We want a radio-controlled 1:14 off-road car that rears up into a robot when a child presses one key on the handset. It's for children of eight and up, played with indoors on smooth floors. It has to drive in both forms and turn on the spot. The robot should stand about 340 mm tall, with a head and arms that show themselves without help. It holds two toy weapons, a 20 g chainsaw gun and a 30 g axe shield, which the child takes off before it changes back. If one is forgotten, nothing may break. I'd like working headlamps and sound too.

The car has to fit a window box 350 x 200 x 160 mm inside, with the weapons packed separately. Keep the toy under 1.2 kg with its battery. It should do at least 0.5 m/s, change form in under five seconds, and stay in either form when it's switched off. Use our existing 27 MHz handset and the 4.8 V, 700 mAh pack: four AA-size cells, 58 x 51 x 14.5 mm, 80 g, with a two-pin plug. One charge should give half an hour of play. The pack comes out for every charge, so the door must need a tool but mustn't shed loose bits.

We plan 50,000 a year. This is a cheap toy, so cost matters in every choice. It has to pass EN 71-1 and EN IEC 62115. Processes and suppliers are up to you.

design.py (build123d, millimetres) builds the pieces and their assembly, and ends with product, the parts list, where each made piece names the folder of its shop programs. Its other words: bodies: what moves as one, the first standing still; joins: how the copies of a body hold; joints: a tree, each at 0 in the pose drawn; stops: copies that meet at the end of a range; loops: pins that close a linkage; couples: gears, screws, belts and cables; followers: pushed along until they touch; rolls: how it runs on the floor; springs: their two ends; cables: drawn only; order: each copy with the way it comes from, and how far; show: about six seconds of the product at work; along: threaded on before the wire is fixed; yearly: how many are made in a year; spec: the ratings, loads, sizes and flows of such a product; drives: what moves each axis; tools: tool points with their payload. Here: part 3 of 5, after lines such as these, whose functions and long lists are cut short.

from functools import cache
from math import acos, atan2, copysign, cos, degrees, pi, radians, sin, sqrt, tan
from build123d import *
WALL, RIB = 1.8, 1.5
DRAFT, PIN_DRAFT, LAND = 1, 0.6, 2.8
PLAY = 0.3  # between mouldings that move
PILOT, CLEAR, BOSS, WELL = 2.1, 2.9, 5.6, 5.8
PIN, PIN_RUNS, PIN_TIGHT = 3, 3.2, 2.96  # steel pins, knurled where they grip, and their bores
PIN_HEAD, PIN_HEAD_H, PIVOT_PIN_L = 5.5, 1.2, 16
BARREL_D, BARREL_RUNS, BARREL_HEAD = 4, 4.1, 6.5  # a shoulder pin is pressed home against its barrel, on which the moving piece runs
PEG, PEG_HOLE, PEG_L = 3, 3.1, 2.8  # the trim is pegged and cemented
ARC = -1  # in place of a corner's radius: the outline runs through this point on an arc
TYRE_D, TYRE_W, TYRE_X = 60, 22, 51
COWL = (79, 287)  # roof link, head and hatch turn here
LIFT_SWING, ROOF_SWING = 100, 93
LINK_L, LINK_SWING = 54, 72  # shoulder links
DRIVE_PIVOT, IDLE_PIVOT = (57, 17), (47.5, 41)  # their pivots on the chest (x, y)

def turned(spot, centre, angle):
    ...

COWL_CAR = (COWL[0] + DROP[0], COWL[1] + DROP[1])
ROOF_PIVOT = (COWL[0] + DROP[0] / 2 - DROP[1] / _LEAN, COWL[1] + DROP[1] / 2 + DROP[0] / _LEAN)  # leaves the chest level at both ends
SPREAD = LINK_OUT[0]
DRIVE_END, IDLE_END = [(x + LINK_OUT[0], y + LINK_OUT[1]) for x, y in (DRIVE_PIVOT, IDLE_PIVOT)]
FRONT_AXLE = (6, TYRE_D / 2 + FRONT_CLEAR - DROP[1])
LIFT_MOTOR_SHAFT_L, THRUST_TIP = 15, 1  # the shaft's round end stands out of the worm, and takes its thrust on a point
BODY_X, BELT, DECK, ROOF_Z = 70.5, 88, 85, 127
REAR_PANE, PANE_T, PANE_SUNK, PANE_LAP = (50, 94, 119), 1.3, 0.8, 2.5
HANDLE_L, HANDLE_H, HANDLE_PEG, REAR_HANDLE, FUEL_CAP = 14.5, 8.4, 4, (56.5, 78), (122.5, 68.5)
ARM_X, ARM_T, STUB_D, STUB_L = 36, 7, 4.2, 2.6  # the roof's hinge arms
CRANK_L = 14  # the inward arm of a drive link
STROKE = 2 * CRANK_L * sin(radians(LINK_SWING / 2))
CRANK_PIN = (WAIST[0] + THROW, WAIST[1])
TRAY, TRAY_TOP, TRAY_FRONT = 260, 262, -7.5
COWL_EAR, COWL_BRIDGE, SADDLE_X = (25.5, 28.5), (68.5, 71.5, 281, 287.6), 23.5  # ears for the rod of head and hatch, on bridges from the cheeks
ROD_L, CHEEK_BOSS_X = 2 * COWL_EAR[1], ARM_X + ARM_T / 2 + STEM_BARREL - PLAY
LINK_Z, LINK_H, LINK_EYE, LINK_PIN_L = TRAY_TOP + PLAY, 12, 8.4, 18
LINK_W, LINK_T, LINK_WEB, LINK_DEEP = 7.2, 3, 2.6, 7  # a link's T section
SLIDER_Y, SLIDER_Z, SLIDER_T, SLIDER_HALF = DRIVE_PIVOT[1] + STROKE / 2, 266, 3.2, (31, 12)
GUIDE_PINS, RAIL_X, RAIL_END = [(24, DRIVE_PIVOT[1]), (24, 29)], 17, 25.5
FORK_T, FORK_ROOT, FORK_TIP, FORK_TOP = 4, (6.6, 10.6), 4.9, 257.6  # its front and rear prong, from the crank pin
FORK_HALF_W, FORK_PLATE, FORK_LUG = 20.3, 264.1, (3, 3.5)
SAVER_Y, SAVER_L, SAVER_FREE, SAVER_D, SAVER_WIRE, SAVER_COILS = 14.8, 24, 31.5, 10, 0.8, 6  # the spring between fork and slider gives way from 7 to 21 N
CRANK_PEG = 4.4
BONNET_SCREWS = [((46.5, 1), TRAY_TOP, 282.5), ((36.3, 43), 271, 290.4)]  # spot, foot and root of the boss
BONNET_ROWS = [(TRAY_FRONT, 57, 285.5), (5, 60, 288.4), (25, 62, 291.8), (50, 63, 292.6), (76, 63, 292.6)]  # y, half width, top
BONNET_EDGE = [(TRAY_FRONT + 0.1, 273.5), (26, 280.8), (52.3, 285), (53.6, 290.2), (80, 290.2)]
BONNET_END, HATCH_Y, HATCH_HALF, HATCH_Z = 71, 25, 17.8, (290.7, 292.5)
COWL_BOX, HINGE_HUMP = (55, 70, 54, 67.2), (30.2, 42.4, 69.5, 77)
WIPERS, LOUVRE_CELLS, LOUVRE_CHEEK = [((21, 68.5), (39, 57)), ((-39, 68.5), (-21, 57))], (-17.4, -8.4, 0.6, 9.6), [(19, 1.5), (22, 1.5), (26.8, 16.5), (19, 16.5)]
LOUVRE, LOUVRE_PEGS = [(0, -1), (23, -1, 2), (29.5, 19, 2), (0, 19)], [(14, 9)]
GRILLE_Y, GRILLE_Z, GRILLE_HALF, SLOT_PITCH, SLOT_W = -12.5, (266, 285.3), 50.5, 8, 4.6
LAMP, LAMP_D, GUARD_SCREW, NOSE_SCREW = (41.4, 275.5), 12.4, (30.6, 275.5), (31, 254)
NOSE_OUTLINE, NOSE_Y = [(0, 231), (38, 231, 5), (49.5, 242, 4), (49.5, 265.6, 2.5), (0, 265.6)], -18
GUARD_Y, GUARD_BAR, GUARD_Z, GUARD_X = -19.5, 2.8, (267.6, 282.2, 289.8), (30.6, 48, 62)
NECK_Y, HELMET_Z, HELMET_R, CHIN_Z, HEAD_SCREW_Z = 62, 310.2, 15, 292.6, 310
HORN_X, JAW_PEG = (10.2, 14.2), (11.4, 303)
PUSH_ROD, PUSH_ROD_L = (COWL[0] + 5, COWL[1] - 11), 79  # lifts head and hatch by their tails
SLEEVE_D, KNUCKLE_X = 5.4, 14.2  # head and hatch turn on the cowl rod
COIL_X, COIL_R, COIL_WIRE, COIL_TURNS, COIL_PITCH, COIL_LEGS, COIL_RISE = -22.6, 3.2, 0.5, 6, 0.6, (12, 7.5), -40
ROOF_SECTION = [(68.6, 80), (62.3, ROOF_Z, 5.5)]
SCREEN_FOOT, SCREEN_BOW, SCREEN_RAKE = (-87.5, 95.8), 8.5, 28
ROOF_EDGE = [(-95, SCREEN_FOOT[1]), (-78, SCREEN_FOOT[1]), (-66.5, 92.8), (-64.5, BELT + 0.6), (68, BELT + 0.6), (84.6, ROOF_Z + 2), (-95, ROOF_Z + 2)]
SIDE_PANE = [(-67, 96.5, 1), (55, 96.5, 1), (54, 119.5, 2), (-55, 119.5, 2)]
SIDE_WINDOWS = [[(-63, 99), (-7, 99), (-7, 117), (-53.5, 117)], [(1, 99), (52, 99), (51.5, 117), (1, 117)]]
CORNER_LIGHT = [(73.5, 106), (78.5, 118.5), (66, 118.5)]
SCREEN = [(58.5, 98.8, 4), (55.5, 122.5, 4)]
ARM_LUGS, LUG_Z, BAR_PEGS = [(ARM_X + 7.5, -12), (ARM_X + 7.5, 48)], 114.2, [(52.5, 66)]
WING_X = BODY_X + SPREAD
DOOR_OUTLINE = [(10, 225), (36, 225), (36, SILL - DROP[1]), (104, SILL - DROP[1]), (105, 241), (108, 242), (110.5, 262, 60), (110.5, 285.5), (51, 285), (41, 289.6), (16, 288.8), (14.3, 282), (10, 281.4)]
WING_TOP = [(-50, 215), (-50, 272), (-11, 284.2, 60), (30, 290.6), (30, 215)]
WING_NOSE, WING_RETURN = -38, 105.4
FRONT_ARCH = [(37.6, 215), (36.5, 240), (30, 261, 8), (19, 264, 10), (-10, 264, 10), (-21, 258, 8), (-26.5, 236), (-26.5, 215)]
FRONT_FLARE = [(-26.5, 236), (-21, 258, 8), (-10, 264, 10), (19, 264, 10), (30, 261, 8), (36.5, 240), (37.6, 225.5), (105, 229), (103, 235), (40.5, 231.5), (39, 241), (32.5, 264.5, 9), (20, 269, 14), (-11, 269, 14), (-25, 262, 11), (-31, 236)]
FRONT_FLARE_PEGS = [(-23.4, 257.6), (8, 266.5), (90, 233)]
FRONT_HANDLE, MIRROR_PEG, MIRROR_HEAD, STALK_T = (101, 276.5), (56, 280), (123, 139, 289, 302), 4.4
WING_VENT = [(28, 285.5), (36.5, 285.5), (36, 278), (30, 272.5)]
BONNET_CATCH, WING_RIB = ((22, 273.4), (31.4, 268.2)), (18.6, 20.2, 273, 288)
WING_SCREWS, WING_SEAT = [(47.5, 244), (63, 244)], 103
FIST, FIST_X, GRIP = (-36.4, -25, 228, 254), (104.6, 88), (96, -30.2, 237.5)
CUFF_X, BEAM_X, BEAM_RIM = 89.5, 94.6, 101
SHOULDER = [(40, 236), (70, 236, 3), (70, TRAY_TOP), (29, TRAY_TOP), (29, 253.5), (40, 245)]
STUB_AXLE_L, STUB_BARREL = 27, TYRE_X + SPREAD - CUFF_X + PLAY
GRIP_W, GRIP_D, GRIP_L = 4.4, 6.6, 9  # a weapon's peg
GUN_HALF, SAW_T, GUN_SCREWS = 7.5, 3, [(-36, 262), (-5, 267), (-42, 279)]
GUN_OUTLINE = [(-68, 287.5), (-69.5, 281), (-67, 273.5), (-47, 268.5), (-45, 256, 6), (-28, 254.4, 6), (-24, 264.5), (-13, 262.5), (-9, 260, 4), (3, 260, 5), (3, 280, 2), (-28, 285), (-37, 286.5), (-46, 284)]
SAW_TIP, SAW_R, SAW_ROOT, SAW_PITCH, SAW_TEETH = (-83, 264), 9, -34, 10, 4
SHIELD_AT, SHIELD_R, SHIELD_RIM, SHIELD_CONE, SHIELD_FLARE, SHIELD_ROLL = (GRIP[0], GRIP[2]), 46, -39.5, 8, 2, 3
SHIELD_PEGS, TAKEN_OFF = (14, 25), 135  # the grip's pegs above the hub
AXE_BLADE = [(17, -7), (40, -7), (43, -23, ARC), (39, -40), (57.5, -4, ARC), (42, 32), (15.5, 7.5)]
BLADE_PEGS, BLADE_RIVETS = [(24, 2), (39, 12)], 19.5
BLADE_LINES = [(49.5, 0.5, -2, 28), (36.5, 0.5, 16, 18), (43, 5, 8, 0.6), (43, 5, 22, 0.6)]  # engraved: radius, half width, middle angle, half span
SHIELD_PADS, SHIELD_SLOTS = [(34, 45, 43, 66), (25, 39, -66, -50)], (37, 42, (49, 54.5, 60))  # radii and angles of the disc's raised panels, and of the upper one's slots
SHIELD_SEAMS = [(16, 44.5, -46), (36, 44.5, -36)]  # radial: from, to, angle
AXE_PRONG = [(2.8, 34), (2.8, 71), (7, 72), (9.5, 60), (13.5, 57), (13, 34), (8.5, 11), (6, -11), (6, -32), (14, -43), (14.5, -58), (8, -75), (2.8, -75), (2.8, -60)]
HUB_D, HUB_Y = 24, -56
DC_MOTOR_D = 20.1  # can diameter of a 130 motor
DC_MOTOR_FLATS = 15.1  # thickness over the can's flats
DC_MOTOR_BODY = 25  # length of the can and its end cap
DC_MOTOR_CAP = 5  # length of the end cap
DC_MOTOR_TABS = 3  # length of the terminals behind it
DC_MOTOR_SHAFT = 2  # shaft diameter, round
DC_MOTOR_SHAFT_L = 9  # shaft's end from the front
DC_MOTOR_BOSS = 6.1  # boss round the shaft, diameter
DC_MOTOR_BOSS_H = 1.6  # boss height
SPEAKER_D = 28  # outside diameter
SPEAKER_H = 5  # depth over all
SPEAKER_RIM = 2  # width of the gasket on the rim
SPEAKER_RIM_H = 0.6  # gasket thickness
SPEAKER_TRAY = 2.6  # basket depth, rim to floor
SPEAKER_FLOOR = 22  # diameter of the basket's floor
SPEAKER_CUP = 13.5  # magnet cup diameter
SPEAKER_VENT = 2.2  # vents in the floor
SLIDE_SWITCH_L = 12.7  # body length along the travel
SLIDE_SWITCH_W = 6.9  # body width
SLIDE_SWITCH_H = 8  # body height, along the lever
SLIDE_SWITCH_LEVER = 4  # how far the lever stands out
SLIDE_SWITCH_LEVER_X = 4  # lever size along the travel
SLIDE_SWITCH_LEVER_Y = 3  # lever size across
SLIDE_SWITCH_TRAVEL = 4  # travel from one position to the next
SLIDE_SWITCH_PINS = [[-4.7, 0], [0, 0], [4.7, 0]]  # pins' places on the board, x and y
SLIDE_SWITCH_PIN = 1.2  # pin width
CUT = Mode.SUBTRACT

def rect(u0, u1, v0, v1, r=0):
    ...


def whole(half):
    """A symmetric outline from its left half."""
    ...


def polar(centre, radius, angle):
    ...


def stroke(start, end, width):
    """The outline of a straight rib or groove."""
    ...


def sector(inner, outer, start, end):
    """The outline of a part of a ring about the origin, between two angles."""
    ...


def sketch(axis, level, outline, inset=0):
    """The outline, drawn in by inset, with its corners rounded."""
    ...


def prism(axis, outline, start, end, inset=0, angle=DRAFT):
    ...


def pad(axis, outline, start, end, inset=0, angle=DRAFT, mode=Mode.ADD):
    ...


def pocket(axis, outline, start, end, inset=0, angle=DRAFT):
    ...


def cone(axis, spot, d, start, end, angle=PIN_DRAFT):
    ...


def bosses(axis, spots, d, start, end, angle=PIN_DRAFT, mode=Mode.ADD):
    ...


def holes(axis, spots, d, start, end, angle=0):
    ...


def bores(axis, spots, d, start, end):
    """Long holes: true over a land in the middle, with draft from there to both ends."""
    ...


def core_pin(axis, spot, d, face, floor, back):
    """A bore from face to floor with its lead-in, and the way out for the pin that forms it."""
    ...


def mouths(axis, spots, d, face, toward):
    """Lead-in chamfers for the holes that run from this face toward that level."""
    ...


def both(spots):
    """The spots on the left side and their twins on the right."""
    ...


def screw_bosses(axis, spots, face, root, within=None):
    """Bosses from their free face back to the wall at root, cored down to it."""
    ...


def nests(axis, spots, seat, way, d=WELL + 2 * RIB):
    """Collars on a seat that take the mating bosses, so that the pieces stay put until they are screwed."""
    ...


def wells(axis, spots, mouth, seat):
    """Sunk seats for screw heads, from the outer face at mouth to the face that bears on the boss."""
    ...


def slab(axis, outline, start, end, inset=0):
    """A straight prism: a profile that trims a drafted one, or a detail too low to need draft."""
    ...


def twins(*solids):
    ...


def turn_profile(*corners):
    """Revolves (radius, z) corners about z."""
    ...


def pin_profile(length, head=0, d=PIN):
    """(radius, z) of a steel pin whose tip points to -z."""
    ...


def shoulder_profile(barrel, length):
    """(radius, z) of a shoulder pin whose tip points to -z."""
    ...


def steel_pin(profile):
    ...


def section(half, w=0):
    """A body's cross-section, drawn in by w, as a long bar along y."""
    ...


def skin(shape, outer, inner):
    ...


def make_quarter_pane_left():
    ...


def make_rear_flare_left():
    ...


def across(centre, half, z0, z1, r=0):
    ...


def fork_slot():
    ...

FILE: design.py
def make_slider_fork():
    """The torso's crank pin runs between its prongs. It slides between tray and slider, and its lugs take the ends of the saver spring."""
    (y, z), (wide, long), end = CRANK_PIN, FORK_LUG, SAVER_Y + SAVER_L
    front, rear, top = y - FORK_ROOT[0], y + FORK_ROOT[1], FORK_PLATE + SAVER_D
    plate = whole([(0, SAVER_Y - long), (FORK_HALF_W, SAVER_Y - long, 1), (FORK_HALF_W, end + long, 1), (0, end + long)])
    prongs = [(front - 1, TRAY_TOP), (front - 1, FORK_TOP), (y - FORK_TIP, z - 2.5), (y + FORK_TIP, z - 2.5), (rear + 1, FORK_TOP), (rear + 1, TRAY_TOP)]
    with BuildPart() as fork:
        pad("z", plate, TRAY_TOP, SLIDER_Z - 0.2)
        pocket("z", across(0, RAIL_X, 0, 50), FORK_PLATE, SLIDER_Z, angle=-DRAFT)
        for face, way in ((SAVER_Y, -1), (end, 1)):
            lug = [(face - way, FORK_PLATE), (face + way * long, FORK_PLATE), (face + way * 1.4, top), (face - way, top)]
            add(prism("z", across(0, wide / 2, face, face + way * (long - 0.1)), FORK_PLATE, top, angle=PIN_DRAFT) & slab("x", lug, -wide, wide))
        add(prism("z", across(0, FORK_T / 2, front, rear), TRAY_TOP, z - 2.5, angle=PIN_DRAFT) & slab("x", prongs, -FORK_T, FORK_T))
        add(fork_slot(), mode=CUT)
    return fork.part


def make_saver_spring():
    with BuildPart() as spring:
        bosses("z", [(0, 0)], SAVER_D, 0, SAVER_L, 0)
        holes("z", [(0, 0)], SAVER_D - 2 * SAVER_WIRE, 0, SAVER_L)
    return spring.part


def make_slider():
    """The drive links' pegs run in its wings, and the heads of four pins hold it down. The saver spring lies in its hood: an arm that is
    knocked, or that meets the chest with its weapon, squeezes the spring either way, and spares links and pegs."""
    x, y = SLIDER_HALF
    near, far = [DRIVE_PIVOT[0] - CRANK_L * cos(radians(a)) for a in (0, LINK_SWING / 2)]
    r, slot = CRANK_PEG / 2 + 0.1, BARREL_D / 2 + 0.15
    tip, start, room = far + r + 3.2, SAVER_Y - SLIDER_Y, FORK_PLATE + SAVER_D + PLAY - SLIDER_Z
    outline = whole([(0, -y), (x, -y, 1), (x, -7), (near, -4.4), (tip, -4.4, 2), (tip, 5.2, 2), (near, 5.2), (x, 8), (x, RAIL_END, 1), (RAIL_X, RAIL_END, 1), (RAIL_X, y, 2), (0, y)])
    (guide, first), (_, last) = GUIDE_PINS
    with BuildPart() as slider:
        pad("z", outline, 0, SLIDER_T)
        add(twins(prism("z", rect(x - 2, x, -y + 1, RAIL_END - 1), 0, TRAY_TOP - SLIDER_Z)))
        pad("z", across(0, SAVER_D / 2 + 2.2, -y, start + SAVER_L + 1.7), 0, room + WALL)
        pocket("z", across(0, SAVER_D / 2 + PLAY, start - 0.03, start + SAVER_L + 0.03), 0, room, angle=PIN_DRAFT)
        pocket("z", across(0, FORK_LUG[0] / 2 + PLAY, -y - 1, RAIL_END), 0, room, angle=PIN_DRAFT)  # lets the fork's lugs pass
        add(twins(prism("z", rect(near - r - 0.3, far + r + 0.3, -r, r, r - 0.05), 0, SLIDER_T, angle=-PIN_DRAFT),
                  prism("z", across(guide, slot, first - SLIDER_Y - slot - 0.15, last - SLIDER_Y + STROKE + slot + 0.15, slot - 0.05), 0, SLIDER_T, angle=-PIN_DRAFT)), mode=CUT)
    return slider.part


def eye_bores():
    return [core_pin("z", (x, 0), BARREL_RUNS, LINK_H, 0, 40) for x in (0, LINK_L)]


def link_eyes(z0, z1):
    bosses("z", [(0, 0), (LINK_L, 0)], LINK_EYE, z0, z1)
    add(eye_bores(), mode=CUT)


def make_drive_link_left():
    crank, half = 90 + LINK_SWING / 2, LINK_W / 2
    with BuildPart() as link:
        add([slab("z", rect(0, LINK_L, -half, half), 0, LINK_T), Rot(0, 0, crank) * slab("z", rect(0, CRANK_L + 3, -half, half, 2.9), 0, LINK_T)])
        pad("z", rect(0, LINK_L, -LINK_WEB / 2, LINK_WEB / 2), LINK_T, LINK_DEEP)
        bosses("z", [polar((0, 0), CRANK_L, crank)], CRANK_PEG, LINK_T, SLIDER_Z + SLIDER_T - LINK_Z)
        link_eyes(0, LINK_H)
    return link.part


def make_idle_link():
    with BuildPart() as link:
        pad("z", rect(0, LINK_L, -LINK_W / 2, LINK_W / 2), LINK_H, LINK_H - LINK_T)
        pad("z", rect(0, LINK_L, -LINK_WEB / 2, LINK_WEB / 2), LINK_H - LINK_T, LINK_H - LINK_DEEP)
        link_eyes(LINK_H, 0)
    return link.part


def make_link_pin():
    return steel_pin(shoulder_profile(LINK_H + PLAY, LINK_PIN_L))


def make_pivot_pin():
    return steel_pin(pin_profile(PIVOT_PIN_L, PIN_HEAD))


def make_cowl_rod():
    return steel_pin(pin_profile(ROD_L))

def make_push_rod():
    return steel_pin(pin_profile(PUSH_ROD_L))


@cache
def bonnet_shape(w):
    rows = [(y + copysign(w / 2, y) * (k in (0, len(BONNET_ROWS) - 1)), half, top) for k, (y, half, top) in enumerate(BONNET_ROWS)]
    return Solid.make_loft([sketch("y", y, whole([(half + 3, top - 24 - 2 * w), (half - 1.5, top - 1.2, 7), (0, top + 0.3, 400)]), w).wire() for y, half, top in rows])


def make_bonnet():
    x, gap = HATCH_HALF + 0.4, BONNET_END
    with BuildPart() as bonnet:
        add(bonnet_shape(0) - bonnet_shape(WALL))
        add(slab("x", [(-9, 290), (TRAY_FRONT + 0.3, 290), *BONNET_EDGE, (80, 250), (-9, 250)], -80, 80), mode=CUT)
        add([slab("z", rect(-80, 80, gap, 90), 270, 300), *twins(slab("z", rect(COWL_BOX[0] + 2, 80, COWL_BOX[2] + 2, 90), 270, 300))], mode=CUT)
        floor = BONNET_EDGE[-1][1]
        add(twins(prism("z", rect(*COWL_BOX, 2), floor, 296.6, angle=12) - slab("x", [(50, 294), (62, 297), (50, 297)], 50, 75),
                  prism("z", rect(*HINGE_HUMP, 2.5), floor + 0.6, 298, angle=6) - slab("x", [(69, 295), (72.5, 298.5), (69, 298.5)], 25, 50)))  # bevelled for the windscreen's sweep
        add(twins(prism("z", rect(*COWL_BOX, 2), floor, 293.4, WALL, 12), prism("z", rect(*HINGE_HUMP[:3], 82), floor, 295.4, WALL, 2)), mode=CUT)
        add([prism("z", stroke(*wiper, 1.4), 291.2, 293.4, angle=5) for wiper in WIPERS])
        # the opening for the head, with a collar
        collar = prism("z", rect(-x - RIB, x + RIB, HATCH_Y - 0.4 - RIB, NECK_Y + 1), 292, 285.5)
        add(collar & bonnet_shape(0.6))
        pocket("z", rect(-x, x, HATCH_Y - 0.4, 90), 280, 300, angle=-PIN_DRAFT)
        for spot, foot, root in BONNET_SCREWS:
            add([cone("z", at, BOSS, foot, 295, -PIN_DRAFT) - (slab("z", rect(-60, 60, -6, 60), 275, 300) - bonnet_shape(0.6)) for at in both([spot])])
            holes("z", both([spot]), PILOT, foot, root, PIN_DRAFT)
        holes("z", both(LOUVRE_PEGS), PEG_HOLE, 280, 295)
    return bonnet.part


def make_louvre():
    outline = whole(LOUVRE)
    with BuildPart() as louvre:
        add((prism("z", outline, 280, 300, angle=2) & bonnet_shape(-2.8)) - bonnet_shape(0))
        cells = [slab("z", rect(x, x + 7.8, y, y + 1.6), 280, 300) for x in LOUVRE_CELLS for y in (2, 5, 8, 11, 14)]
        add(Compound(cells + twins(slab("z", LOUVRE_CHEEK, 280, 300))) - bonnet_shape(-1.6), mode=CUT)
        add([cone("z", spot, PEG, GRILLE_Z[1], 295, 0) & bonnet_shape(-0.6) for spot in both(LOUVRE_PEGS)])
    return louvre.part


def make_grille():
    z0, z1 = GRILLE_Z
    outline = rect(-GRILLE_HALF, GRILLE_HALF, z0, z1, 2.5)
    with BuildPart() as grille:
        pad("y", outline, TRAY_FRONT, GRILLE_Y)
        pocket("y", outline, TRAY_FRONT, GRILLE_Y + RIB, 1.2)
        # the apron in front of the bumper, with the number plate's field
        apron = [(TRAY_FRONT, z0 - 0.1), (TRAY_FRONT, z0 + 1), (GRILLE_Y + 1, z0 + 1.1), (GRILLE_Y + 1, z0 + 1.6), (NOSE_Y - 2, z0 + 1.4, 1), (NOSE_Y - 2, 257), (NOSE_Y - 0.1, 257), (NOSE_Y - 0.1, z0 - 0.3)]
        add(prism("y", rect(-28, 28, 250, 275), TRAY_FRONT, NOSE_Y - 3) & slab("x", apron, -30, 30))
        add(slab("y", rect(-16, 16, 256, 264), NOSE_Y - 1.3, NOSE_Y - 3), mode=CUT)
        add([slab("y", across(k * SLOT_PITCH, SLOT_W / 2, z0 + 3, z1 - 4, 2), GRILLE_Y - 1, GRILLE_Y + 2) for k in range(-3, 4)], mode=CUT)
        bosses("y", both([LAMP]), LAMP_D + 3, GRILLE_Y, GRILLE_Y - 1.2, 20)
        holes("y", both([LAMP]), LAMP_D + 0.2, GRILLE_Y + 2, GRILLE_Y - 2)
        holes("y", both([GUARD_SCREW]), BOSS + 0.4, GRILLE_Y + 2, GRILLE_Y - 2)
    return grille.part


def make_lens():
    r, flange = LAMP_D / 2, TRAY_FRONT - GRILLE_Y - RIB
    with BuildPart() as lens:
        turn_profile((r - 0.9, 0), (r + 0.9, 0), (r + 0.8, flange), (r, flange), (r - 0.1, 6.2, 1), (0, 7.4), (0, 5.8), (r - 1.5, 4.8))
    return lens.part


def make_front_bumper():
    plan = [(-52, 0), (-49.6, NOSE_Y, 6), (49.6, NOSE_Y, 6), (52, 0)]
    side = [(0, 226), (-8.5, 230), (NOSE_Y, 241, 5), (NOSE_Y, 270), (0, 270)]
    shape = lambda w: prism("y", whole(NOSE_OUTLINE), TRAY_FRONT + w, -22, w) & slab("z", plan, 220, 275, w - 0.01) & slab("x", side, -60, 60, w)
    with BuildPart() as bumper:
        add(shape(0) - shape(WALL))
        screw_bosses("y", both([NOSE_SCREW]), TRAY_FRONT, NOSE_Y + WALL)
        pad("y", rect(-44, 44, 249.5, 252, 1), NOSE_Y + 0.3, NOSE_Y - 1, angle=20)
        bosses("y", both([(38.5, 259)]), 11, NOSE_Y + 0.3, NOSE_Y - 1, 15)  # fog lamps
        add([cone("y", spot, 8, NOSE_Y - 1, NOSE_Y + 0.2, 0) - cone("y", spot, 4.5, NOSE_Y - 1, NOSE_Y + 0.2, -20) for spot in both([(38.5, 259)])], mode=CUT)
        add(slab("y", rect(-2.5, 2.5, 244, 248.5), NOSE_Y - 1, NOSE_Y + 0.8), mode=CUT)
        add(twins(slab("y", rect(27, 35, 235.5, 241), -22, TRAY_FRONT) - slab("x", side, -60, 60, 0.8)), mode=CUT)
    return bumper.part


def make_brush_guard():
    (low, middle, top), (inner, outer, end), t = GUARD_Z, GUARD_X, GUARD_BAR
    bow = whole([(0, GUARD_Y), (outer - 2, GUARD_Y, 20), (end + 2, GUARD_Y + 5), (end + 2, GUARD_Y + 8), (outer - 2.6, GUARD_Y + 3, 17), (0, GUARD_Y + 3)])
    outline = whole([(0, low), (end - 1, low, 4), (end + 1, 277, 10), (end - 2, top, 4), (0, top)])
    bars = [prism("y", bar, -8, -22, angle=PIN_DRAFT) for bar in (rect(-70, 70, middle, middle + t - 0.2), *[across(side * x, t / 2 + 0.3, 260, 295) for x in (inner, outer) for side in (1, -1)])]
    with BuildPart() as guard:
        add(prism("y", outline, GUARD_Y + 8, -22, angle=PIN_DRAFT) & slab("z", bow, 260, 295))
        add(prism("y", outline, -21, -8.5, t - 0.2, PIN_DRAFT).cut(*bars), mode=CUT)
        add(twins(prism("y", across(inner, 1.3, low + 2.4, middle), GUARD_Y + 2, GRILLE_Y)))  # these press the grille home
        bosses("y", both([GUARD_SCREW]), BOSS, TRAY_FRONT, GUARD_Y + 3, -PIN_DRAFT)
        holes("y", both([GUARD_SCREW]), PILOT, TRAY_FRONT, GUARD_Y + 3, PIN_DRAFT)
    return guard.part


# ---------------------------------------------------------------- head and hatch


def wedge(tip, w=0):
    """All that lies behind the face's two slanted planes."""
    return slab("z", whole([(0, tip), (10, tip + 4.5), (18.5, 58), (18.5, 70), (10, 77.5), (0, 77.5)]), 285, 330, w)


def skull(way, w):
    """Helmet and jaw on one side of the head's seam: the outside, or with w the room."""
    jaw = whole([(0, CHIN_Z), (10.5, CHIN_Z), (14.4, 297), (14.4, HELMET_Z), (0, HELMET_Z)])
    deep, r = way * (HELMET_R + 0.4 - w), HELMET_R - w
    dome = revolve(sketch("z", HELMET_Z, [(0, NECK_Y), (r, NECK_Y), (r - 0.6, NECK_Y + deep, r - 3), (0, NECK_Y + deep)]), Axis((0, 0, HELMET_Z), (0, 1, 0)), mode=Mode.PRIVATE)
    return [dome & wedge(46.2, w), prism("y", jaw, NECK_Y, NECK_Y + way * 20, w, 2) & wedge(46.6, w)]


def horns(way):
    outline = [(NECK_Y, 311), (NECK_Y + way * 11.8, 311), (NECK_Y + way * 9, 320, ARC), (NECK_Y, 325.6)]
    return twins(prism("y", rect(*HORN_X, 311.5, 328), NECK_Y, NECK_Y + way * 15) & slab("x", outline, 0, 20))


def ear_grooves(way):
    return twins(*[prism("y", rect(15.7, 17, z, z + 0.9), NECK_Y - way, NECK_Y + way * 9, angle=-DRAFT) for z in (302.4, 304.7)])


def make_head_front():
    crest = [(NECK_Y, 313), (45.4, 313), (49.6, 322.6, ARC), (NECK_Y, 326.2)]
    band = lambda half, tip: prism("y", whole(half), NECK_Y, 40) & wedge(tip)
    with BuildPart() as face:
        add(skull(-1, 0) + horns(-1))
        add(band([(0, 309), (2.5, 311.6), (13.5, 313), (13.5, 316), (0, 315.4)], 43.6))  # brow
        add(band([(0, 304.5), (12.4, 307.5), (12.4, 313.4), (0, 313.4)], 44.8))  # visor
        add(band([(0, CHIN_Z + 0.2), (6.5, CHIN_Z + 0.2), (8.5, 298), (0, 298)], 45))  # chin
        add(band([(0, 300.4), (2.8, 300.4), (1.2, 305.5), (0, 305.5)], 45.2))  # nose
        add(prism("y", across(0, 2.1, 313.5, 328), NECK_Y, 42) & slab("x", crest, -5, 5))
        add(twins(prism("y", [(7, 299.5), (11, 298.5), (14.2, 303.5), (11.5, 306.6), (8, 304.6)], 56, 48.4, angle=4),
                  prism("y", rect(13, 16.4, 301, 307, 1), NECK_Y, 54, angle=3)))
        add(twins(*[slab("y", rect(8.8, 11.6, z, z + 0.7), 48, 49) for z in (300.6, 302.1, 303.6)]), mode=CUT)  # cheek vents
        add(ear_grooves(-1) + skull(-1, WALL), mode=CUT)
        screw_bosses("y", [(0, HEAD_SCREW_Z)], NECK_Y, 48.6)
        add([cone("y", spot, 4, NECK_Y, 48, -PIN_DRAFT) & wedge(46.6, 0.6) for spot in both([JAW_PEG])])
        holes("y", both([JAW_PEG]), 1.6, NECK_Y, NECK_Y - 3)
    return face.part


def neck_bore():
    return core_pin("x", COWL, PIN_RUNS, KNUCKLE_X - PLAY, -KNUCKLE_X, 50)


def make_head_back():
    y, z = COWL
    tail = PUSH_ROD[0] - PIN / 2
    neck = [(NECK_Y, CHIN_Z + 1), (NECK_Y, CHIN_Z - 0.1), (y - 7, CHIN_Z - 1.5), (y - 3.4, z - 1), (tail - 4, PUSH_ROD[1] - 3.2), (tail, PUSH_ROD[1] - 3), (tail, PUSH_ROD[1] + 1.5),
            (tail - 0.6, PUSH_ROD[1] + 3), (y + 3.2, z + 2), (y - 2, 298)]
    with BuildPart() as back:
        add(skull(1, 0) + horns(1))
        add(twins(prism("y", rect(13, 16.4, 301, 307, 1), NECK_Y, 69, angle=3), prism("y", rect(4, 6.8, 270, 300), NECK_Y, 85, angle=PIN_DRAFT) & slab("x", neck, 0, 10)))
        add(ear_grooves(1) + skull(1, WALL), mode=CUT)
        add(cone("y", (0, HEAD_SCREW_Z), WELL + 2 * RIB, NECK_Y, 76, -PIN_DRAFT))
        holes("y", [(0, HEAD_SCREW_Z)], WELL, NECK_Y + WALL, 80, -PIN_DRAFT)
        holes("y", [(0, HEAD_SCREW_Z)], CLEAR, NECK_Y, NECK_Y + WALL)
        add([cone("y", spot, 4, NECK_Y, 78, -PIN_DRAFT) & wedge(46.6, 0.6) for spot in both([JAW_PEG])])
        bosses("y", both([JAW_PEG]), 1.5, NECK_Y, NECK_Y - 2.4, 0)
        add(twins(cone("x", COWL, SLEEVE_D, 6, KNUCKLE_X - PLAY, 0)))
        add(neck_bore(), mode=CUT)
    return back.part


def hatch_bore():
    return core_pin("x", COWL, PIN_RUNS, COWL_EAR[0] - PLAY, KNUCKLE_X - 0.3, 70)


def make_hatch():
    (y, z), (under, top), x = COWL, HATCH_Z, HATCH_HALF
    outline = whole([(0, HATCH_Y), (x - 2.5, HATCH_Y), (x, HATCH_Y + 2.5), (x, y + 7), (0, y + 7)])
    rod = turned(PUSH_ROD, COWL, ROOF_SWING)
    tail = rod[1] - PIN / 2
    knuckle = [(y - 6, tail), (y - 3.4, z - 3.4, 3), (y + 3.4, z - 3.4, 3), (rod[0] + 2, tail - 2.5), (rod[0] + 2, tail)]
    with BuildPart() as hatch:
        pad("z", outline, under, top)
        add(twins(prism("z", rect(x - 1.4, x, HATCH_Y + 3, y - 6), under, under - 2.6), prism("z", rect(KNUCKLE_X, x, y - 8, y + 15), tail, z - 5) & slab("x", knuckle, 0, 30),
                  cone("x", COWL, SLEEVE_D, x - 1, COWL_EAR[0] - PLAY, 0)))
        add(slab("z", rect(COIL_X, 2 - x, y + 4, y + 6.8), z + COIL_R + COIL_WIRE / 2, top - 0.4))  # the spring's leg bears here
        add(twins(hatch_bore()), mode=CUT)
    return hatch.part


def coil_wrap():
    return 360 * COIL_TURNS + ROOF_SWING - COIL_RISE


def spring_paths():
    coil = Edge.make_helix(COIL_PITCH, COIL_PITCH * coil_wrap() / 360, COIL_R, lefthand=True)
    level = lambda way: Vector(way.X, way.Y).normalized()
    return [coil] + [Edge.make_line(coil @ end - level(coil % end) * copysign(0.1, length), coil @ end + level(coil % end) * length) for end, length in ((0, -COIL_LEGS[0]), (1, COIL_LEGS[1]))]


def make_hatch_spring():
    coil, *legs = spring_paths()
    with BuildPart() as spring:
        turn_profile(*rect(COIL_R - COIL_WIRE / 2 - 0.02, COIL_R + COIL_WIRE / 2 + 0.02, -COIL_WIRE / 2 - 0.02, (coil @ 1).Z + COIL_WIRE / 2 + 0.02))
        for leg in legs:
            with BuildSketch(Plane(leg @ 0, z_dir=leg % 0)):
                Circle(COIL_WIRE / 2)
            sweep(path=leg)
    return spring.part


# ---------------------------------------------------------------- roof link


@cache
def screen_shape(w):
    """All that lies behind the bowed, raked windscreen, drawn in by w."""
    (y, z), rake = SCREEN_FOOT, tan(radians(SCREEN_RAKE))
    y += w / cos(radians(SCREEN_RAKE)) - 20 * rake
    bow = Edge.make_three_point_arc((-72, y + SCREEN_BOW * 1.15, z - 20), (0, y, z - 20), (72, y + SCREEN_BOW * 1.15, z - 20))
    rest = Wire.make_polygon([bow @ 1, (72, 120, z - 20), (-72, 120, z - 20), bow @ 0], close=False)
    return Solid.extrude(Face(Wire([bow, *rest.edges()])), (0, 60 * rake, 60))


def side_pane(outer, gap=0.1):
    return (section(ROOF_SECTION, outer) - section(ROOF_SECTION, PANE_SUNK)) & slab("x", SIDE_PANE, 50, 80, gap)


def windscreen(outer, gap=0.1):
    return skin(screen_shape, outer, PANE_SUNK) & slab("y", whole(SCREEN), -100, -50, gap)


def roof_side_cuts():
    return [slab("x", window, 60, 110) for window in SIDE_WINDOWS] + [slab("x", CORNER_LIGHT, 50, 110) - section(ROOF_SECTION, 0.4)]


def roof_front_cuts():
    return [slab("y", whole(SCREEN), -130, -50, PANE_LAP) - screen_shape(WALL + 0.5)]


def side_pane_seat():
    return slab("x", SIDE_PANE, 50, 110) - section(ROOF_SECTION, PANE_SUNK)


def screen_seat():
    return slab("y", whole(SCREEN), -130, -50) - screen_shape(PANE_SUNK)


def make_roof():
    shape = lambda w: section(ROOF_SECTION, w) & screen_shape(w)
    with BuildPart() as roof:
        add((shape(0) - shape(WALL)) & slab("x", ROOF_EDGE, -80, 80))
        add([*twins(side_pane_seat()), screen_seat()], mode=CUT)
        add(twins(*roof_side_cuts()) + roof_front_cuts(), mode=CUT)
        add([prism("z", rect(x - 2.5, x + 2.5, -40, 54, 2), ROOF_Z - 0.2, ROOF_Z + 0.7, angle=45) for x in (-32, -16, 0, 16, 32)])
        screw_bosses("z", both(ARM_LUGS), LUG_Z, ROOF_Z - WALL)
        holes("z", both(BAR_PEGS), PEG_HOLE, ROOF_Z - 3, ROOF_Z + 1)
    return roof.part


def make_side_pane_left():
    with BuildPart() as pane:
        add(side_pane(PANE_SUNK - PANE_T))
    return pane.part


def make_windscreen():
    with BuildPart() as pane:
        add(windscreen(PANE_SUNK - PANE_T))
    return pane.part


def make_roof_bar():
    x, y = BAR_PEGS[0][0], BAR_PEGS[0][1] + 6
    crossbar = rect(-x - 3, x + 3, y - 3.6, y + 3.6, 3)
    with BuildPart() as bar:
        add(twins(prism("z", rect(x - 4, x + 5, y - 9, y + 9, 3), ROOF_Z, ROOF_Z + 3.6, angle=12)))
        pad("z", crossbar, ROOF_Z, ROOF_Z + 9, angle=4)
        pocket("z", crossbar, ROOF_Z, ROOF_Z + 9 - RIB, RIB, 4)
        bosses("z", both(BAR_PEGS), PEG, ROOF_Z, ROOF_Z - WALL, 0)
    return bar.part


def lug_holes():
    return [cone("z", spot, CLEAR, 60, LUG_Z + 0.3, 0) for spot in ARM_LUGS]


def make_roof_arm_left():
    """A hollow gooseneck from the rear body to the cowl."""
    (y, z), (cy, cz) = ROOF_PIVOT, COWL_CAR
    push, inner, outer = turned(PUSH_ROD, ROOF_PIVOT, ROOF_SWING), ARM_X - ARM_T / 2, ARM_X + ARM_T / 2
    outline = [(y - 4.3, z + 4.3, 4), (y + 4.3, z + 4.3, 4), (y + 4.3, 89, 12), (78, 89, 14), (60, 108, 14), (-24, 108, 20), (cy - 1.4, cz - 5.6, 4), (cy - 5.4, cz + 2, 4),
               (-27, 118, 28), (66, 118, 20), (83, 98.4, 5), (y - 4.3, 98.4, 3)]
    with BuildPart() as arm:
        pad("x", outline, inner, outer)
        pocket("x", outline, inner, outer - 2, 2)
        bosses("x", [COWL_CAR, push, ROOF_PIVOT], 6, inner, outer - 1, -PIN_DRAFT)
        bosses("x", [ROOF_PIVOT], STUB_D, outer, outer + STUB_L, 0)
        holes("x", [ROOF_PIVOT], 2.4, inner, outer - 1.5, PIN_DRAFT)
        add([prism("x", rect(at - 4.5, at + 4.5, LUG_Z - 2.05, LUG_Z + 0.05), outer - 1, x + 4, angle=PIN_DRAFT) for x, at in ARM_LUGS])
        add(lug_holes(), mode=CUT)
        bores("x", [COWL_CAR, push], PIN_TIGHT, inner, outer)
        mouths("x", [COWL_CAR, push], PIN_TIGHT, outer, inner)
        mouths("x", [push], PIN_TIGHT, inner, outer)
    return arm.part


# ---------------------------------------------------------------- arms


def make_wing_left():
    plan = [(95, WING_NOSE - 1), (WING_X, WING_NOSE + 1, 9), (WING_X, 40), (95, 40)]
    front = lambda w: prism("x", WING_TOP, WING_RETURN - w, WING_X + 1, w, 14) & slab("z", plan, 210, 300, w)
    inner = WING_X - WALL
    with BuildPart() as wing:
        add((front(0) - front(WALL)) & prism("x", rect(-45, 14.6, 228.7, 300), 100, 130))
        add([slab("z", rect(100, WING_X - 6.3, -33, 20), 260, 300), prism("x", rect(-45, 0, 271.8, 300), 100, WING_X - 6.3)], mode=CUT)  # the bonnet's edge lies here
        add(slab("x", DOOR_OUTLINE, inner, WING_X))
        add(slab("x", FRONT_ARCH, 100, 130), mode=CUT)
        pad("x", [(48, 240), (103, 242), (106, 254), (48, 252)], WING_X - 0.2, WING_X + 0.8, angle=45)  # rubbing strip
        pad("x", rect(42.5, 46, 236, 283, 1), WING_X - 0.2, WING_X + 1, angle=35)  # door hinge
        add([slab("x", rect(42, 46.5, z, z + 0.6), WING_X + 0.4, WING_X + 2) for z in range(262, 283, 4)] + [slab("x", rect(40.6, 41.4, 241, 288), WING_X - 0.4, WING_X)], mode=CUT)  # its knuckles, and the door's seam
        add([slab("x", WING_VENT, WING_X - 0.7, WING_X) & slab("x", rect(20, 40, z, z + 1.3), 100, 130) for z in range(274, 285, 2)], mode=CUT)
        pad("x", stroke(*BONNET_CATCH, 1.8), WING_X - 0.2, WING_X + 1.2, angle=15)
        bosses("x", BONNET_CATCH, 3.4, WING_X - 0.2, WING_X + 1.6, 15)
        pad("x", rect(*WING_RIB), inner + 0.2, inner - 1.5, angle=5)
        screw_bosses("x", WING_SCREWS, WING_SEAT, inner)
        holes("x", FRONT_FLARE_PEGS + [(FRONT_HANDLE[0] + way * HANDLE_PEG, FRONT_HANDLE[1]) for way in (1, -1)], PEG_HOLE, inner - 1, WING_X + 1)
        y, z = MIRROR_PEG
        add(slab("x", across(y, STALK_T / 2 + 0.05, z - 2.05, z + 2.05), inner - 1, WING_X + 1), mode=CUT)
    return wing.part


def make_front_flare_left():
    with BuildPart() as flare:
        pad("x", FRONT_FLARE, WING_X, WING_X + 2.8, angle=12)
        bosses("x", FRONT_FLARE_PEGS, PEG, WING_X, WING_X - WALL, 0)
    return flare.part


def make_mirror_left():
    (y, z), head = MIRROR_PEG, rect(*MIRROR_HEAD, 2.6)
    with BuildPart() as wing_mirror:
        stalk = [(WING_X - WALL, z - 2), (WING_X, z - 2), (WING_X, z - 4), (WING_X + 4, z - 4), (WING_X + 8, MIRROR_HEAD[2] + 2), (WING_X + 3.5, MIRROR_HEAD[2] + 2),
                 (WING_X, z + 4), (WING_X, z + 2), (WING_X - WALL, z + 2)]
        add([slab("y", stalk, y, y + way * STALK_T / 2) for way in (1, -1)])
        pad("y", head, y, y - 3, angle=8)
        pad("y", head, y, y + 5)
        pocket("y", head, y + 5, y - 1.4, 1.5, 5)
    return wing_mirror.part


def shoulder_bores():
    return [core_pin("z", spot, PIN_TIGHT, TRAY_TOP, LINK_Z + LINK_H - LINK_PIN_L - 1, 300) for spot in (DRIVE_END, IDLE_END)]


def grip_bore():
    x, y = GRIP[:2]
    return slab("z", rect(x - GRIP_W / 2, x + GRIP_W / 2, y - GRIP_D / 2, y + GRIP_D / 2), 300, FIST[3] - GRIP_L - 0.5, -PLAY / 2)


def make_forearm_left():
    y0, y1, z0, z1 = FIST
    step = (z1 - z0) / 4
    fingers = [corner for k in range(4) for corner in ((y0 + 1, z1 - k * step), (y0, z1 - k * step - 1.2), (y0, z1 - (k + 1) * step + 1.2))]
    fist = [(y1, z0), (y1, z1), *fingers, (y0 + 1, z0)]
    forms = [(rect(y0 + 0.8, y1, z0, z1), *FIST_X), (rect(y1 - 4, 2, z0 + 0.5, 238), BEAM_RIM, 92), ([(-5, z0), (11, z0), (11, 255, 2), (-2, 255, 2), (-5, 250)], BEAM_RIM, CUFF_X),
             (rect(5, 47, z0 + 2, 253), BEAM_RIM, BEAM_X), (SHOULDER, WING_X - WALL - 0.2, BEAM_X)]
    with BuildPart() as arm:
        add([prism("x", fist if k == 0 else outline, BEAM_RIM, end, angle=PIN_DRAFT) for k, (outline, *ends) in enumerate(forms) for end in ends if end != BEAM_RIM])
        tall = [prism("x", outline, rim, face, 0.1, -PIN_DRAFT) for outline, rim, face in (forms[0], forms[-1])]
        add([prism("x", outline, rim, face + WALL, RIB, PIN_DRAFT).cut(*tall) for outline, rim, face in forms[1:-1]], mode=CUT)
        add([prism("x", outline, rim, face + WALL, RIB, PIN_DRAFT) for outline, rim, face in (forms[0], forms[-1])], mode=CUT)
        low = LINK_Z + LINK_H - LINK_PIN_L + 0.3
        pad("x", rect(30, 69, low, low + 1.5), WING_X - 6, BEAM_X + 1, angle=-PIN_DRAFT)  # second seat of the link pins
        pad("x", rect(y0 + 1.5, y1 - 1, z1 - GRIP_L, z1 - GRIP_L + 1.4), FIST_X[0] - 2, FIST_X[1] + 1, angle=-PIN_DRAFT)
        bosses("x", [FRONT_AXLE], 7.2, CUFF_X + 1, TYRE_X + SPREAD - PLAY)
        bores("x", [FRONT_AXLE], BARREL_RUNS, CUFF_X, TYRE_X + SPREAD - PLAY)
        mouths("x", [FRONT_AXLE], BARREL_RUNS, CUFF_X, WING_X)
        wells("x", WING_SCREWS, BEAM_X, WING_SEAT)
        nests("x", WING_SCREWS, WING_SEAT, 1)
        add([slab("x", rect(-1.5, 8.5, z, z + 1.6), CUFF_X + 0.3, CUFF_X - 0.9) for z in (235.6, 238.8, 242, 245.2, 248.4, 251.6)])  # louvres on the cuff
        add(slab("x", rect(11.5, 30, 240, 245, 1), BEAM_X + 0.3, BEAM_X - 1.2))
        add([*shoulder_bores(), grip_bore()], mode=CUT)
    return arm.part


def make_stub_axle():
    return steel_pin(shoulder_profile(STUB_BARREL, STUB_AXLE_L))


# ---------------------------------------------------------------- gun, drawn about its middle plane


def saw_plate():
    y, z = SAW_TIP
    rise = (SAW_ROOT - y) * tan(radians(SAW_PITCH))
    return [(y - SAW_R, z + SAW_R + 1.5, SAW_R - 0.5), (y - SAW_R - 2, z - SAW_R + 2, SAW_R - 0.5), (SAW_ROOT - 8, z - SAW_R - rise + 1.5), (SAW_ROOT - 8, FIST[3]),
            (SAW_ROOT + 7.5, FIST[3]), (SAW_ROOT + 7.5, z + SAW_R - rise + 3), (SAW_ROOT - 12, z + SAW_R - rise + 2)]


def gun_half(side):
    face = side * GUN_HALF
    pad("x", GUN_OUTLINE, 0, face, angle=5)
    pocket("x", GUN_OUTLINE, 0, face - side * WALL, RIB, 5)
    bosses("x", [GUN_SCREWS[0]], 12, face, face + side * 1.2, 25)
    bosses("x", [GUN_SCREWS[1]], 12.5, face, face + side * 1.8, 15)
    pad("x", [(-32, 264), (-29.5, 262.5), (-20, 273), (-23, 275)], face, face + side * 1.4, angle=20)
    pad("x", [(-64.5, 275), (-49.5, 271), (-47.5, 278), (-47.5, 282), (-65.5, 285)], face, face + side * 0.9, angle=30)
    pad("x", [(-33, 279), (-12, 276), (-12, 280), (-33, 283)], face, face + side * 0.7, angle=30)
    bosses("x", [(-25.5, 270.5)], 4.4, face, face + side * 1.9, 20)
    add(slab("x", stroke((-66, 279.8), (-47, 276.4), 0.6), face + side * 0.5, face + side * 1.2), mode=CUT)  # seam of the muzzle's plate
    add([prism("x", stroke(turned((y, 285), (-28, 285), -9.2), turned((y + 6, 285), (-28, 285), -9.2), 2), 0, side * 4.5, angle=5) for y in (-27, -17, -7)])  # blocks of the top rail
    add(slab("x", saw_plate(), 0, side * SAW_T / 2, -0.1), mode=CUT)


def make_gun_inner():
    with BuildPart() as gun:
        gun_half(1)
        screw_bosses("x", GUN_SCREWS, -1.6, GUN_HALF - WALL)
        holes("x", [GUN_SCREWS[1]], 7, GUN_HALF + 2, GUN_HALF + 0.4, 15)
    return gun.part


def make_gun_outer():
    with BuildPart() as gun:
        gun_half(-1)
        wells("x", GUN_SCREWS, -GUN_HALF, -1.6)
        nests("x", GUN_SCREWS[1:], -1.6, 1)
        holes("x", GUN_SCREWS, WELL + 0.2, -GUN_HALF - 2, -GUN_HALF, PIN_DRAFT)
    return gun.part


def weapon_peg(top):
    """A flat peg that stands in a fist by the weapon's weight; its lower corners lead it in."""
    y0, y1, end = GRIP[1] - GRIP_D / 2, GRIP[1] + GRIP_D / 2, top - GRIP_L
    add([prism("x", [(y0, top + 1), (y0, end + 1), (y0 + 0.6, end), (y1 - 0.6, end), (y1, end + 1), (y1, top + 1)], 0, side * GRIP_W / 2) for side in (1, -1)])


def make_saw():
    (y, z), t = SAW_TIP, SAW_T / 2
    along = lambda u, v: turned((y + u, z + v), SAW_TIP, -SAW_PITCH)
    tooth = lambda spots: slab("x", spots, -0.7, 0.7)
    with BuildPart() as saw:
        add(slab("x", saw_plate(), -t, t))
        add([tooth([along(u, v * (SAW_R - 1)), along(u, v * (SAW_R + 1.9)), along(u + 4, v * (SAW_R + 1.5)), along(u + 6, v * (SAW_R - 1))])
             for v, count in ((-1, SAW_TEETH), (1, 1)) for u in range(0, 10 * count, 10)])
        add([tooth([polar(SAW_TIP, r, a + lag) for r, lag in ((SAW_R - 1, 0), (SAW_R + 3.2, 0), (SAW_R + 2.8, 18), (SAW_R - 1, 30))]) for a in (112, 158, 204)])
        for side in (1, -1):  # guide bar with its slanted ribs
            add(slab("x", [(*along(u, v), r) for u, v, r in ((-6, 6, 5.5), (-6, -6, 5.5), (33, -6, 0), (33, 6, 0))], side * t, side * (t + 0.6)))
            add([slab("x", [along(u, 5), along(u + 1, 5), along(u + 7, -5), along(u + 6, -5)], side * t, side * (t + 1)) for u in range(2, 27, 6)])
        holes("x", [GUN_SCREWS[0]], BOSS + 0.3, -3, 3)
        weapon_peg(FIST[3])
    return saw.part


# ---------------------------------------------------------------- shield, drawn about its hub


def dish(w, radius=80):
    """The solid cone whose face lies w in front of the disc's back; it runs out flatter beyond the disc."""
    beyond = [(radius, SHIELD_RIM - w + SHIELD_FLARE)] if radius > SHIELD_R else []
    return Solid.revolve(sketch("z", 0, [(0, SHIELD_RIM - SHIELD_CONE - w), (SHIELD_R, SHIELD_RIM - w), *beyond, (radius, -10), (0, -10)]).face(), 360, Axis.Y)


def make_shield_disc():
    back = SHIELD_RIM - SHIELD_CONE
    with BuildPart() as disc:
        add(dish(WALL, SHIELD_R) - dish(0))
        blades = twins(slab("y", AXE_BLADE, -30, -60, -0.4), slab("y", [(-1, 60), (15, 60), (13.6, 34), (9, 11), (6.5, -11), (6.5, -31.6), (20, -50), (-1, -50)], -30, -60))
        rings = [cone("y", (0, 0), d + 2.4, -30, -60, 0) - cone("y", (0, 0), d, -30, -60, 0) for d in (44, 54, 64, 82)]
        add([((ring & dish(WALL + 0.7, SHIELD_R)) - dish(1, SHIELD_R)).cut(*blades) for ring in rings])
        add(twins(*[((slab("y", sector(*panel), -30, -60) & dish(WALL + 1.2, SHIELD_R)) - dish(1, SHIELD_R)).cut(*blades) for panel in SHIELD_PADS]))
        inner, outer, angles = SHIELD_SLOTS
        for lines, width, floor in (([(inner, outer, angle) for angle in angles], 1.6, WALL + 0.4), (SHIELD_SEAMS, 0.8, WALL - 0.3)):
            add(twins(*[slab("y", stroke(polar((0, 0), start, angle), polar((0, 0), end, angle), width), -30, -60) - dish(floor, SHIELD_R) for start, end, angle in lines]), mode=CUT)
        bosses("y", [(0, 0)], 6, back - 0.5, back + 3, 2)
        holes("y", [(0, 0)] + both(BLADE_PEGS) + [polar((0, 0), z, 90 - SHIELD_ROLL) for z in SHIELD_PEGS], PEG_HOLE, -36, -52)
    return disc.part


def make_shield_grip():
    top, front = FIST[3] - GRIP[2], FIST[0] - 0.4
    outline = [(-50, 10), (front, 10), (front, top), (GRIP[1] + GRIP_D / 2 + 1, top), (GRIP[1] + GRIP_D / 2 + 1, top + 7, 2), (-42, 30), (-50, 30)]
    with BuildPart() as grip:
        add([prism("x", outline, 0, side * GRIP_W / 2) & dish(0) for side in (1, -1)])
        add([cone("y", (0, z), PEG, -40, -52, 0) & dish(WALL - 0.2) for z in SHIELD_PEGS])
        weapon_peg(top)
    return grip.part

def make_blade_left():
    with BuildPart() as blade:
        add((prism("y", AXE_BLADE, -34, -56) & dish(WALL + 1.7)) - dish(WALL))
        add([(cone("y", spot, PEG, -34, -56, 0) & dish(WALL + 0.5)) - dish(0) for spot in BLADE_PEGS])
        lines = [slab("y", sector(radius - half, radius + half, mid - span, mid + span), -34, -56) for radius, half, mid, span in BLADE_LINES]
        add([mark - dish(WALL + 1.4) for mark in lines + [cone("y", (BLADE_RIVETS, z), 1.6, -34, -56, 0) for z in (-4.5, -1.5, 1.5, 4.5)]], mode=CUT)
    return blade.part


def make_axe():
    spine = whole([(0, -60), *AXE_PRONG[:0:-1], (2.8, 34), (0, 34)])
    ridge = [(-30, 80), (-44, 80), (-55, 56), (-55, 50), (-54, 36), (-53, 0), (-53, -40), (-45, -80), (-30, -80)]
    with BuildPart() as axe:
        add((prism("y", spine, -34, -56) & dish(WALL + 1.7)) - dish(WALL))
        for z0, z1 in ((11, 71), (-75, -11)):  # two rails with a channel between them
            add(twins((prism("y", rect(2.9, 6.3, z0, z1), -36, -57, angle=1.5) & slab("x", ridge, 0, 10)) - dish(WALL + 0.5)))
        add(twins((prism("y", [(5, 35), (12, 35), (12.4, 56), (8.6, 59), (6.6, 69), (5, 69)], -36, -57) & dish(WALL + 4)) - dish(WALL + 0.5)))
        add([slab("y", rect(-8, 8, z, z + 1.2), -50, -57) - slab("x", ridge, -10, 10, 0.6) for z in range(20, 50, 3)], mode=CUT)  # serrations
        holes("y", [(0, 0)], 8, -40, -60)
    return axe.part


def make_shield_hub():
    with BuildPart() as hub:
        add(cone("y", (0, 0), HUB_D + 1.5, -46, HUB_Y, 14) - dish(WALL + 1.7) - cone("y", (0, 0), HUB_D - 2.5, -46, HUB_Y + WALL, 14))
        add(twins(prism("y", rect(2.7, 6.5, -20, 20), -40, -53.8)), mode=CUT)
        bosses("y", [(0, 0)], PEG + 1, HUB_Y + 1, -49.6)
        bosses("y", [(0, 0)], PEG, -49.6, -45, 0)
        add([slab("y", [polar((0, 0), r, 360 * k / 14 + a) for r, a in ((6, -5), (9, -4), (9, 4), (6, 5))], HUB_Y - 1, HUB_Y + 0.6) for k in range(14)], mode=CUT)
    return hub.part


# ---------------------------------------------------------------- right-hand twins


def make_quarter_pane_right():
    return mirror(make_quarter_pane_left(), Plane.YZ)


def make_rear_flare_right():
    return mirror(make_rear_flare_left(), Plane.YZ)


def make_drive_link_right():
    return mirror(make_drive_link_left(), Plane.YZ)


def make_side_pane_right():
    return mirror(make_side_pane_left(), Plane.YZ)


def make_roof_arm_right():
    return mirror(make_roof_arm_left(), Plane.YZ)


def make_forearm_right():
    return mirror(make_forearm_left(), Plane.YZ)


def make_wing_right():
    return mirror(make_wing_left(), Plane.YZ)


def make_front_flare_right():
    return mirror(make_front_flare_left(), Plane.YZ)


def make_blade_right():
    return mirror(make_blade_left(), Plane.YZ)


def make_mirror_right():
    return mirror(make_mirror_left(), Plane.YZ)


# ---------------------------------------------------------------- bought parts


def dc_motor_helper(width, top, length):
    with BuildSketch(Plane.XY.offset(top)) as outline:
        Circle(width / 2)
        Rectangle(width + 1, DC_MOTOR_FLATS + width - DC_MOTOR_D, mode=Mode.INTERSECT)
    return extrude(outline.sketch, -length)


def make_dc_motor_motor():
    top = Align.CENTER, Align.CENTER, Align.MAX
    with BuildPart() as motor:
        add(dc_motor_helper(DC_MOTOR_D, 0, DC_MOTOR_BODY - DC_MOTOR_CAP))
        fillet(motor.faces().sort_by(Axis.Z)[-1].edges(), 0.9)  # the can is drawn from sheet
        add(dc_motor_helper(DC_MOTOR_D - 1, DC_MOTOR_CAP - DC_MOTOR_BODY, DC_MOTOR_CAP))  # plastic end cap
        Cylinder(DC_MOTOR_BOSS / 2, DC_MOTOR_BOSS_H, align=(Align.CENTER, Align.CENTER, Align.MIN))
        Cylinder(DC_MOTOR_SHAFT / 2 + 0.02, 2 * DC_MOTOR_BOSS_H + 2, mode=Mode.SUBTRACT)
        with Locations((0, 0, -DC_MOTOR_BODY)):
            Cylinder(DC_MOTOR_BOSS / 2, DC_MOTOR_TABS / 2, align=top)  # rear bearing
        with Locations((-DC_MOTOR_D * 0.33, 0, -DC_MOTOR_BODY), (DC_MOTOR_D * 0.33, 0, -DC_MOTOR_BODY)):
            Box(0.4, DC_MOTOR_D * 0.1, DC_MOTOR_TABS, align=top)  # terminals
    return motor.part


def make_dc_motor_shaft():
    with BuildPart() as shaft:
        with Locations((0, 0, -DC_MOTOR_BOSS_H - 0.9)):
            Cylinder(DC_MOTOR_SHAFT / 2, DC_MOTOR_SHAFT_L + DC_MOTOR_BOSS_H + 0.9, align=(Align.CENTER, Align.CENTER, Align.MIN))
        chamfer(shaft.edges().group_by(Axis.Z)[-1], 0.2)
    return shaft.part


def make_lift_motor_shaft():
    r, end = DC_MOTOR_SHAFT / 2, LIFT_MOTOR_SHAFT_L
    return steel_pin([(0, -DC_MOTOR_BOSS_H - 0.9), (r, -DC_MOTOR_BOSS_H - 0.9), (r, end, r - 0.2), (0, end)])


def make_speaker_basket():
    a, b, g = SPEAKER_D / 2 - SPEAKER_RIM - 0.8, SPEAKER_FLOOR / 2, -SPEAKER_RIM_H
    with BuildPart() as basket:
        with BuildSketch(Plane.XZ):  # 0.5 mm sheet, pressed to a tray with a flat rim
            with BuildLine():
                Polyline((0, -SPEAKER_TRAY), (b, -SPEAKER_TRAY), (a, g), (SPEAKER_D / 2, g), (SPEAKER_D / 2, g - 0.5), (a + 0.5, g - 0.5), (b + 0.4, -SPEAKER_TRAY - 0.5), (0, -SPEAKER_TRAY - 0.5), close=True)
            make_face()
        revolve(axis=Axis.Z)
        with PolarLocations((SPEAKER_CUP + SPEAKER_FLOOR) / 4, 6):
            Cylinder(SPEAKER_VENT / 2, 100, mode=Mode.SUBTRACT)
        with Locations((0, 0, -SPEAKER_H)):
            Cylinder(SPEAKER_CUP / 2, SPEAKER_H - SPEAKER_TRAY, align=(Align.CENTER, Align.CENTER, Align.MIN))  # the magnet in its cup
        fillet(basket.edges().group_by(Axis.Z)[0], 0.5)
    return basket.part


def make_speaker_cone():
    a, g, c = SPEAKER_D / 2 - SPEAKER_RIM, -SPEAKER_RIM_H, SPEAKER_CUP * 0.36
    roll, low = 0.07 * SPEAKER_D, -SPEAKER_TRAY + 0.6
    with BuildPart() as cone:
        with BuildSketch(Plane.XZ):  # rim, roll, cone and dome: one curve drawn twice, 0.25 mm apart
            with BuildLine():
                for up in (0, 0.25):
                    Line((a - 0.02, g + up), (a - 0.8, g + up))
                    ThreePointArc((a - 0.8, g + up), (a - 0.8 - roll / 2, g + up + 0.1 * roll), (a - 0.8 - roll, g + up))
                    Line((a - 0.8 - roll, g + up), (c, low + up))
                    ThreePointArc((c, low + up), (c / 2, low + up + 0.19 * c), (0, low + up + 0.25 * c))
                Line((a - 0.02, g), (a - 0.02, g + 0.25))
                Line((0, low + 0.25 * c), (0, low + 0.25 * c + 0.25))
            make_face()
        revolve(axis=Axis.Z)
    return cone.part


def make_speaker_gasket():
    with BuildPart() as gasket:
        Cylinder(SPEAKER_D / 2, SPEAKER_RIM_H, align=(Align.CENTER, Align.CENTER, Align.MAX))
        Cylinder(SPEAKER_D / 2 - SPEAKER_RIM, SPEAKER_RIM_H, align=(Align.CENTER, Align.CENTER, Align.MAX), mode=Mode.SUBTRACT)
    return gasket.part


def make_speaker_terminals():
    wide = (SPEAKER_FLOOR - SPEAKER_CUP) / 2 - 0.6
    with BuildPart() as terminals:
        with Locations((0, -(SPEAKER_FLOOR + SPEAKER_CUP) / 4, -SPEAKER_TRAY - 0.5)):
            Box(SPEAKER_CUP * 0.38, wide, 0.6, align=(Align.CENTER, Align.CENTER, Align.MAX))
        with Locations((-SPEAKER_CUP * 0.1, -(SPEAKER_FLOOR + SPEAKER_CUP) / 4, -SPEAKER_TRAY - 1.1), (SPEAKER_CUP * 0.1, -(SPEAKER_FLOOR + SPEAKER_CUP) / 4, -SPEAKER_TRAY - 1.1)):
            Cylinder(min(wide, SPEAKER_CUP * 0.2) * 0.4, 0.2, align=(Align.CENTER, Align.CENTER, Align.MAX))  # solder
    return terminals.part


def make_slide_switch_body():
    with BuildPart() as body:
        with Locations((0, 0, SLIDE_SWITCH_H / 2)):
            Box(SLIDE_SWITCH_L - 0.4, SLIDE_SWITCH_W - 0.4, SLIDE_SWITCH_H)  # base
            with Locations((0, 0, 0.4)):
                Box(SLIDE_SWITCH_L, SLIDE_SWITCH_W, SLIDE_SWITCH_H - 0.8)  # steel frame folded round it
        with Locations((0, 0, SLIDE_SWITCH_H)):
            Box(SLIDE_SWITCH_LEVER_X + SLIDE_SWITCH_TRAVEL + 0.2, SLIDE_SWITCH_LEVER_Y + 0.2, 2, mode=Mode.SUBTRACT)
        with Locations(*[(x, y, -1.2) for x, y in SLIDE_SWITCH_PINS]):
            Box(SLIDE_SWITCH_PIN, 0.4, 4)
    return body.part


def make_slide_switch_lever():
    with BuildPart() as lever:
        with Locations((-SLIDE_SWITCH_TRAVEL / 2, 0, SLIDE_SWITCH_H - 0.95)):
            Box(SLIDE_SWITCH_LEVER_X, SLIDE_SWITCH_LEVER_Y, SLIDE_SWITCH_LEVER + 0.95, align=(Align.CENTER, Align.CENTER, Align.MIN))
    return lever.part
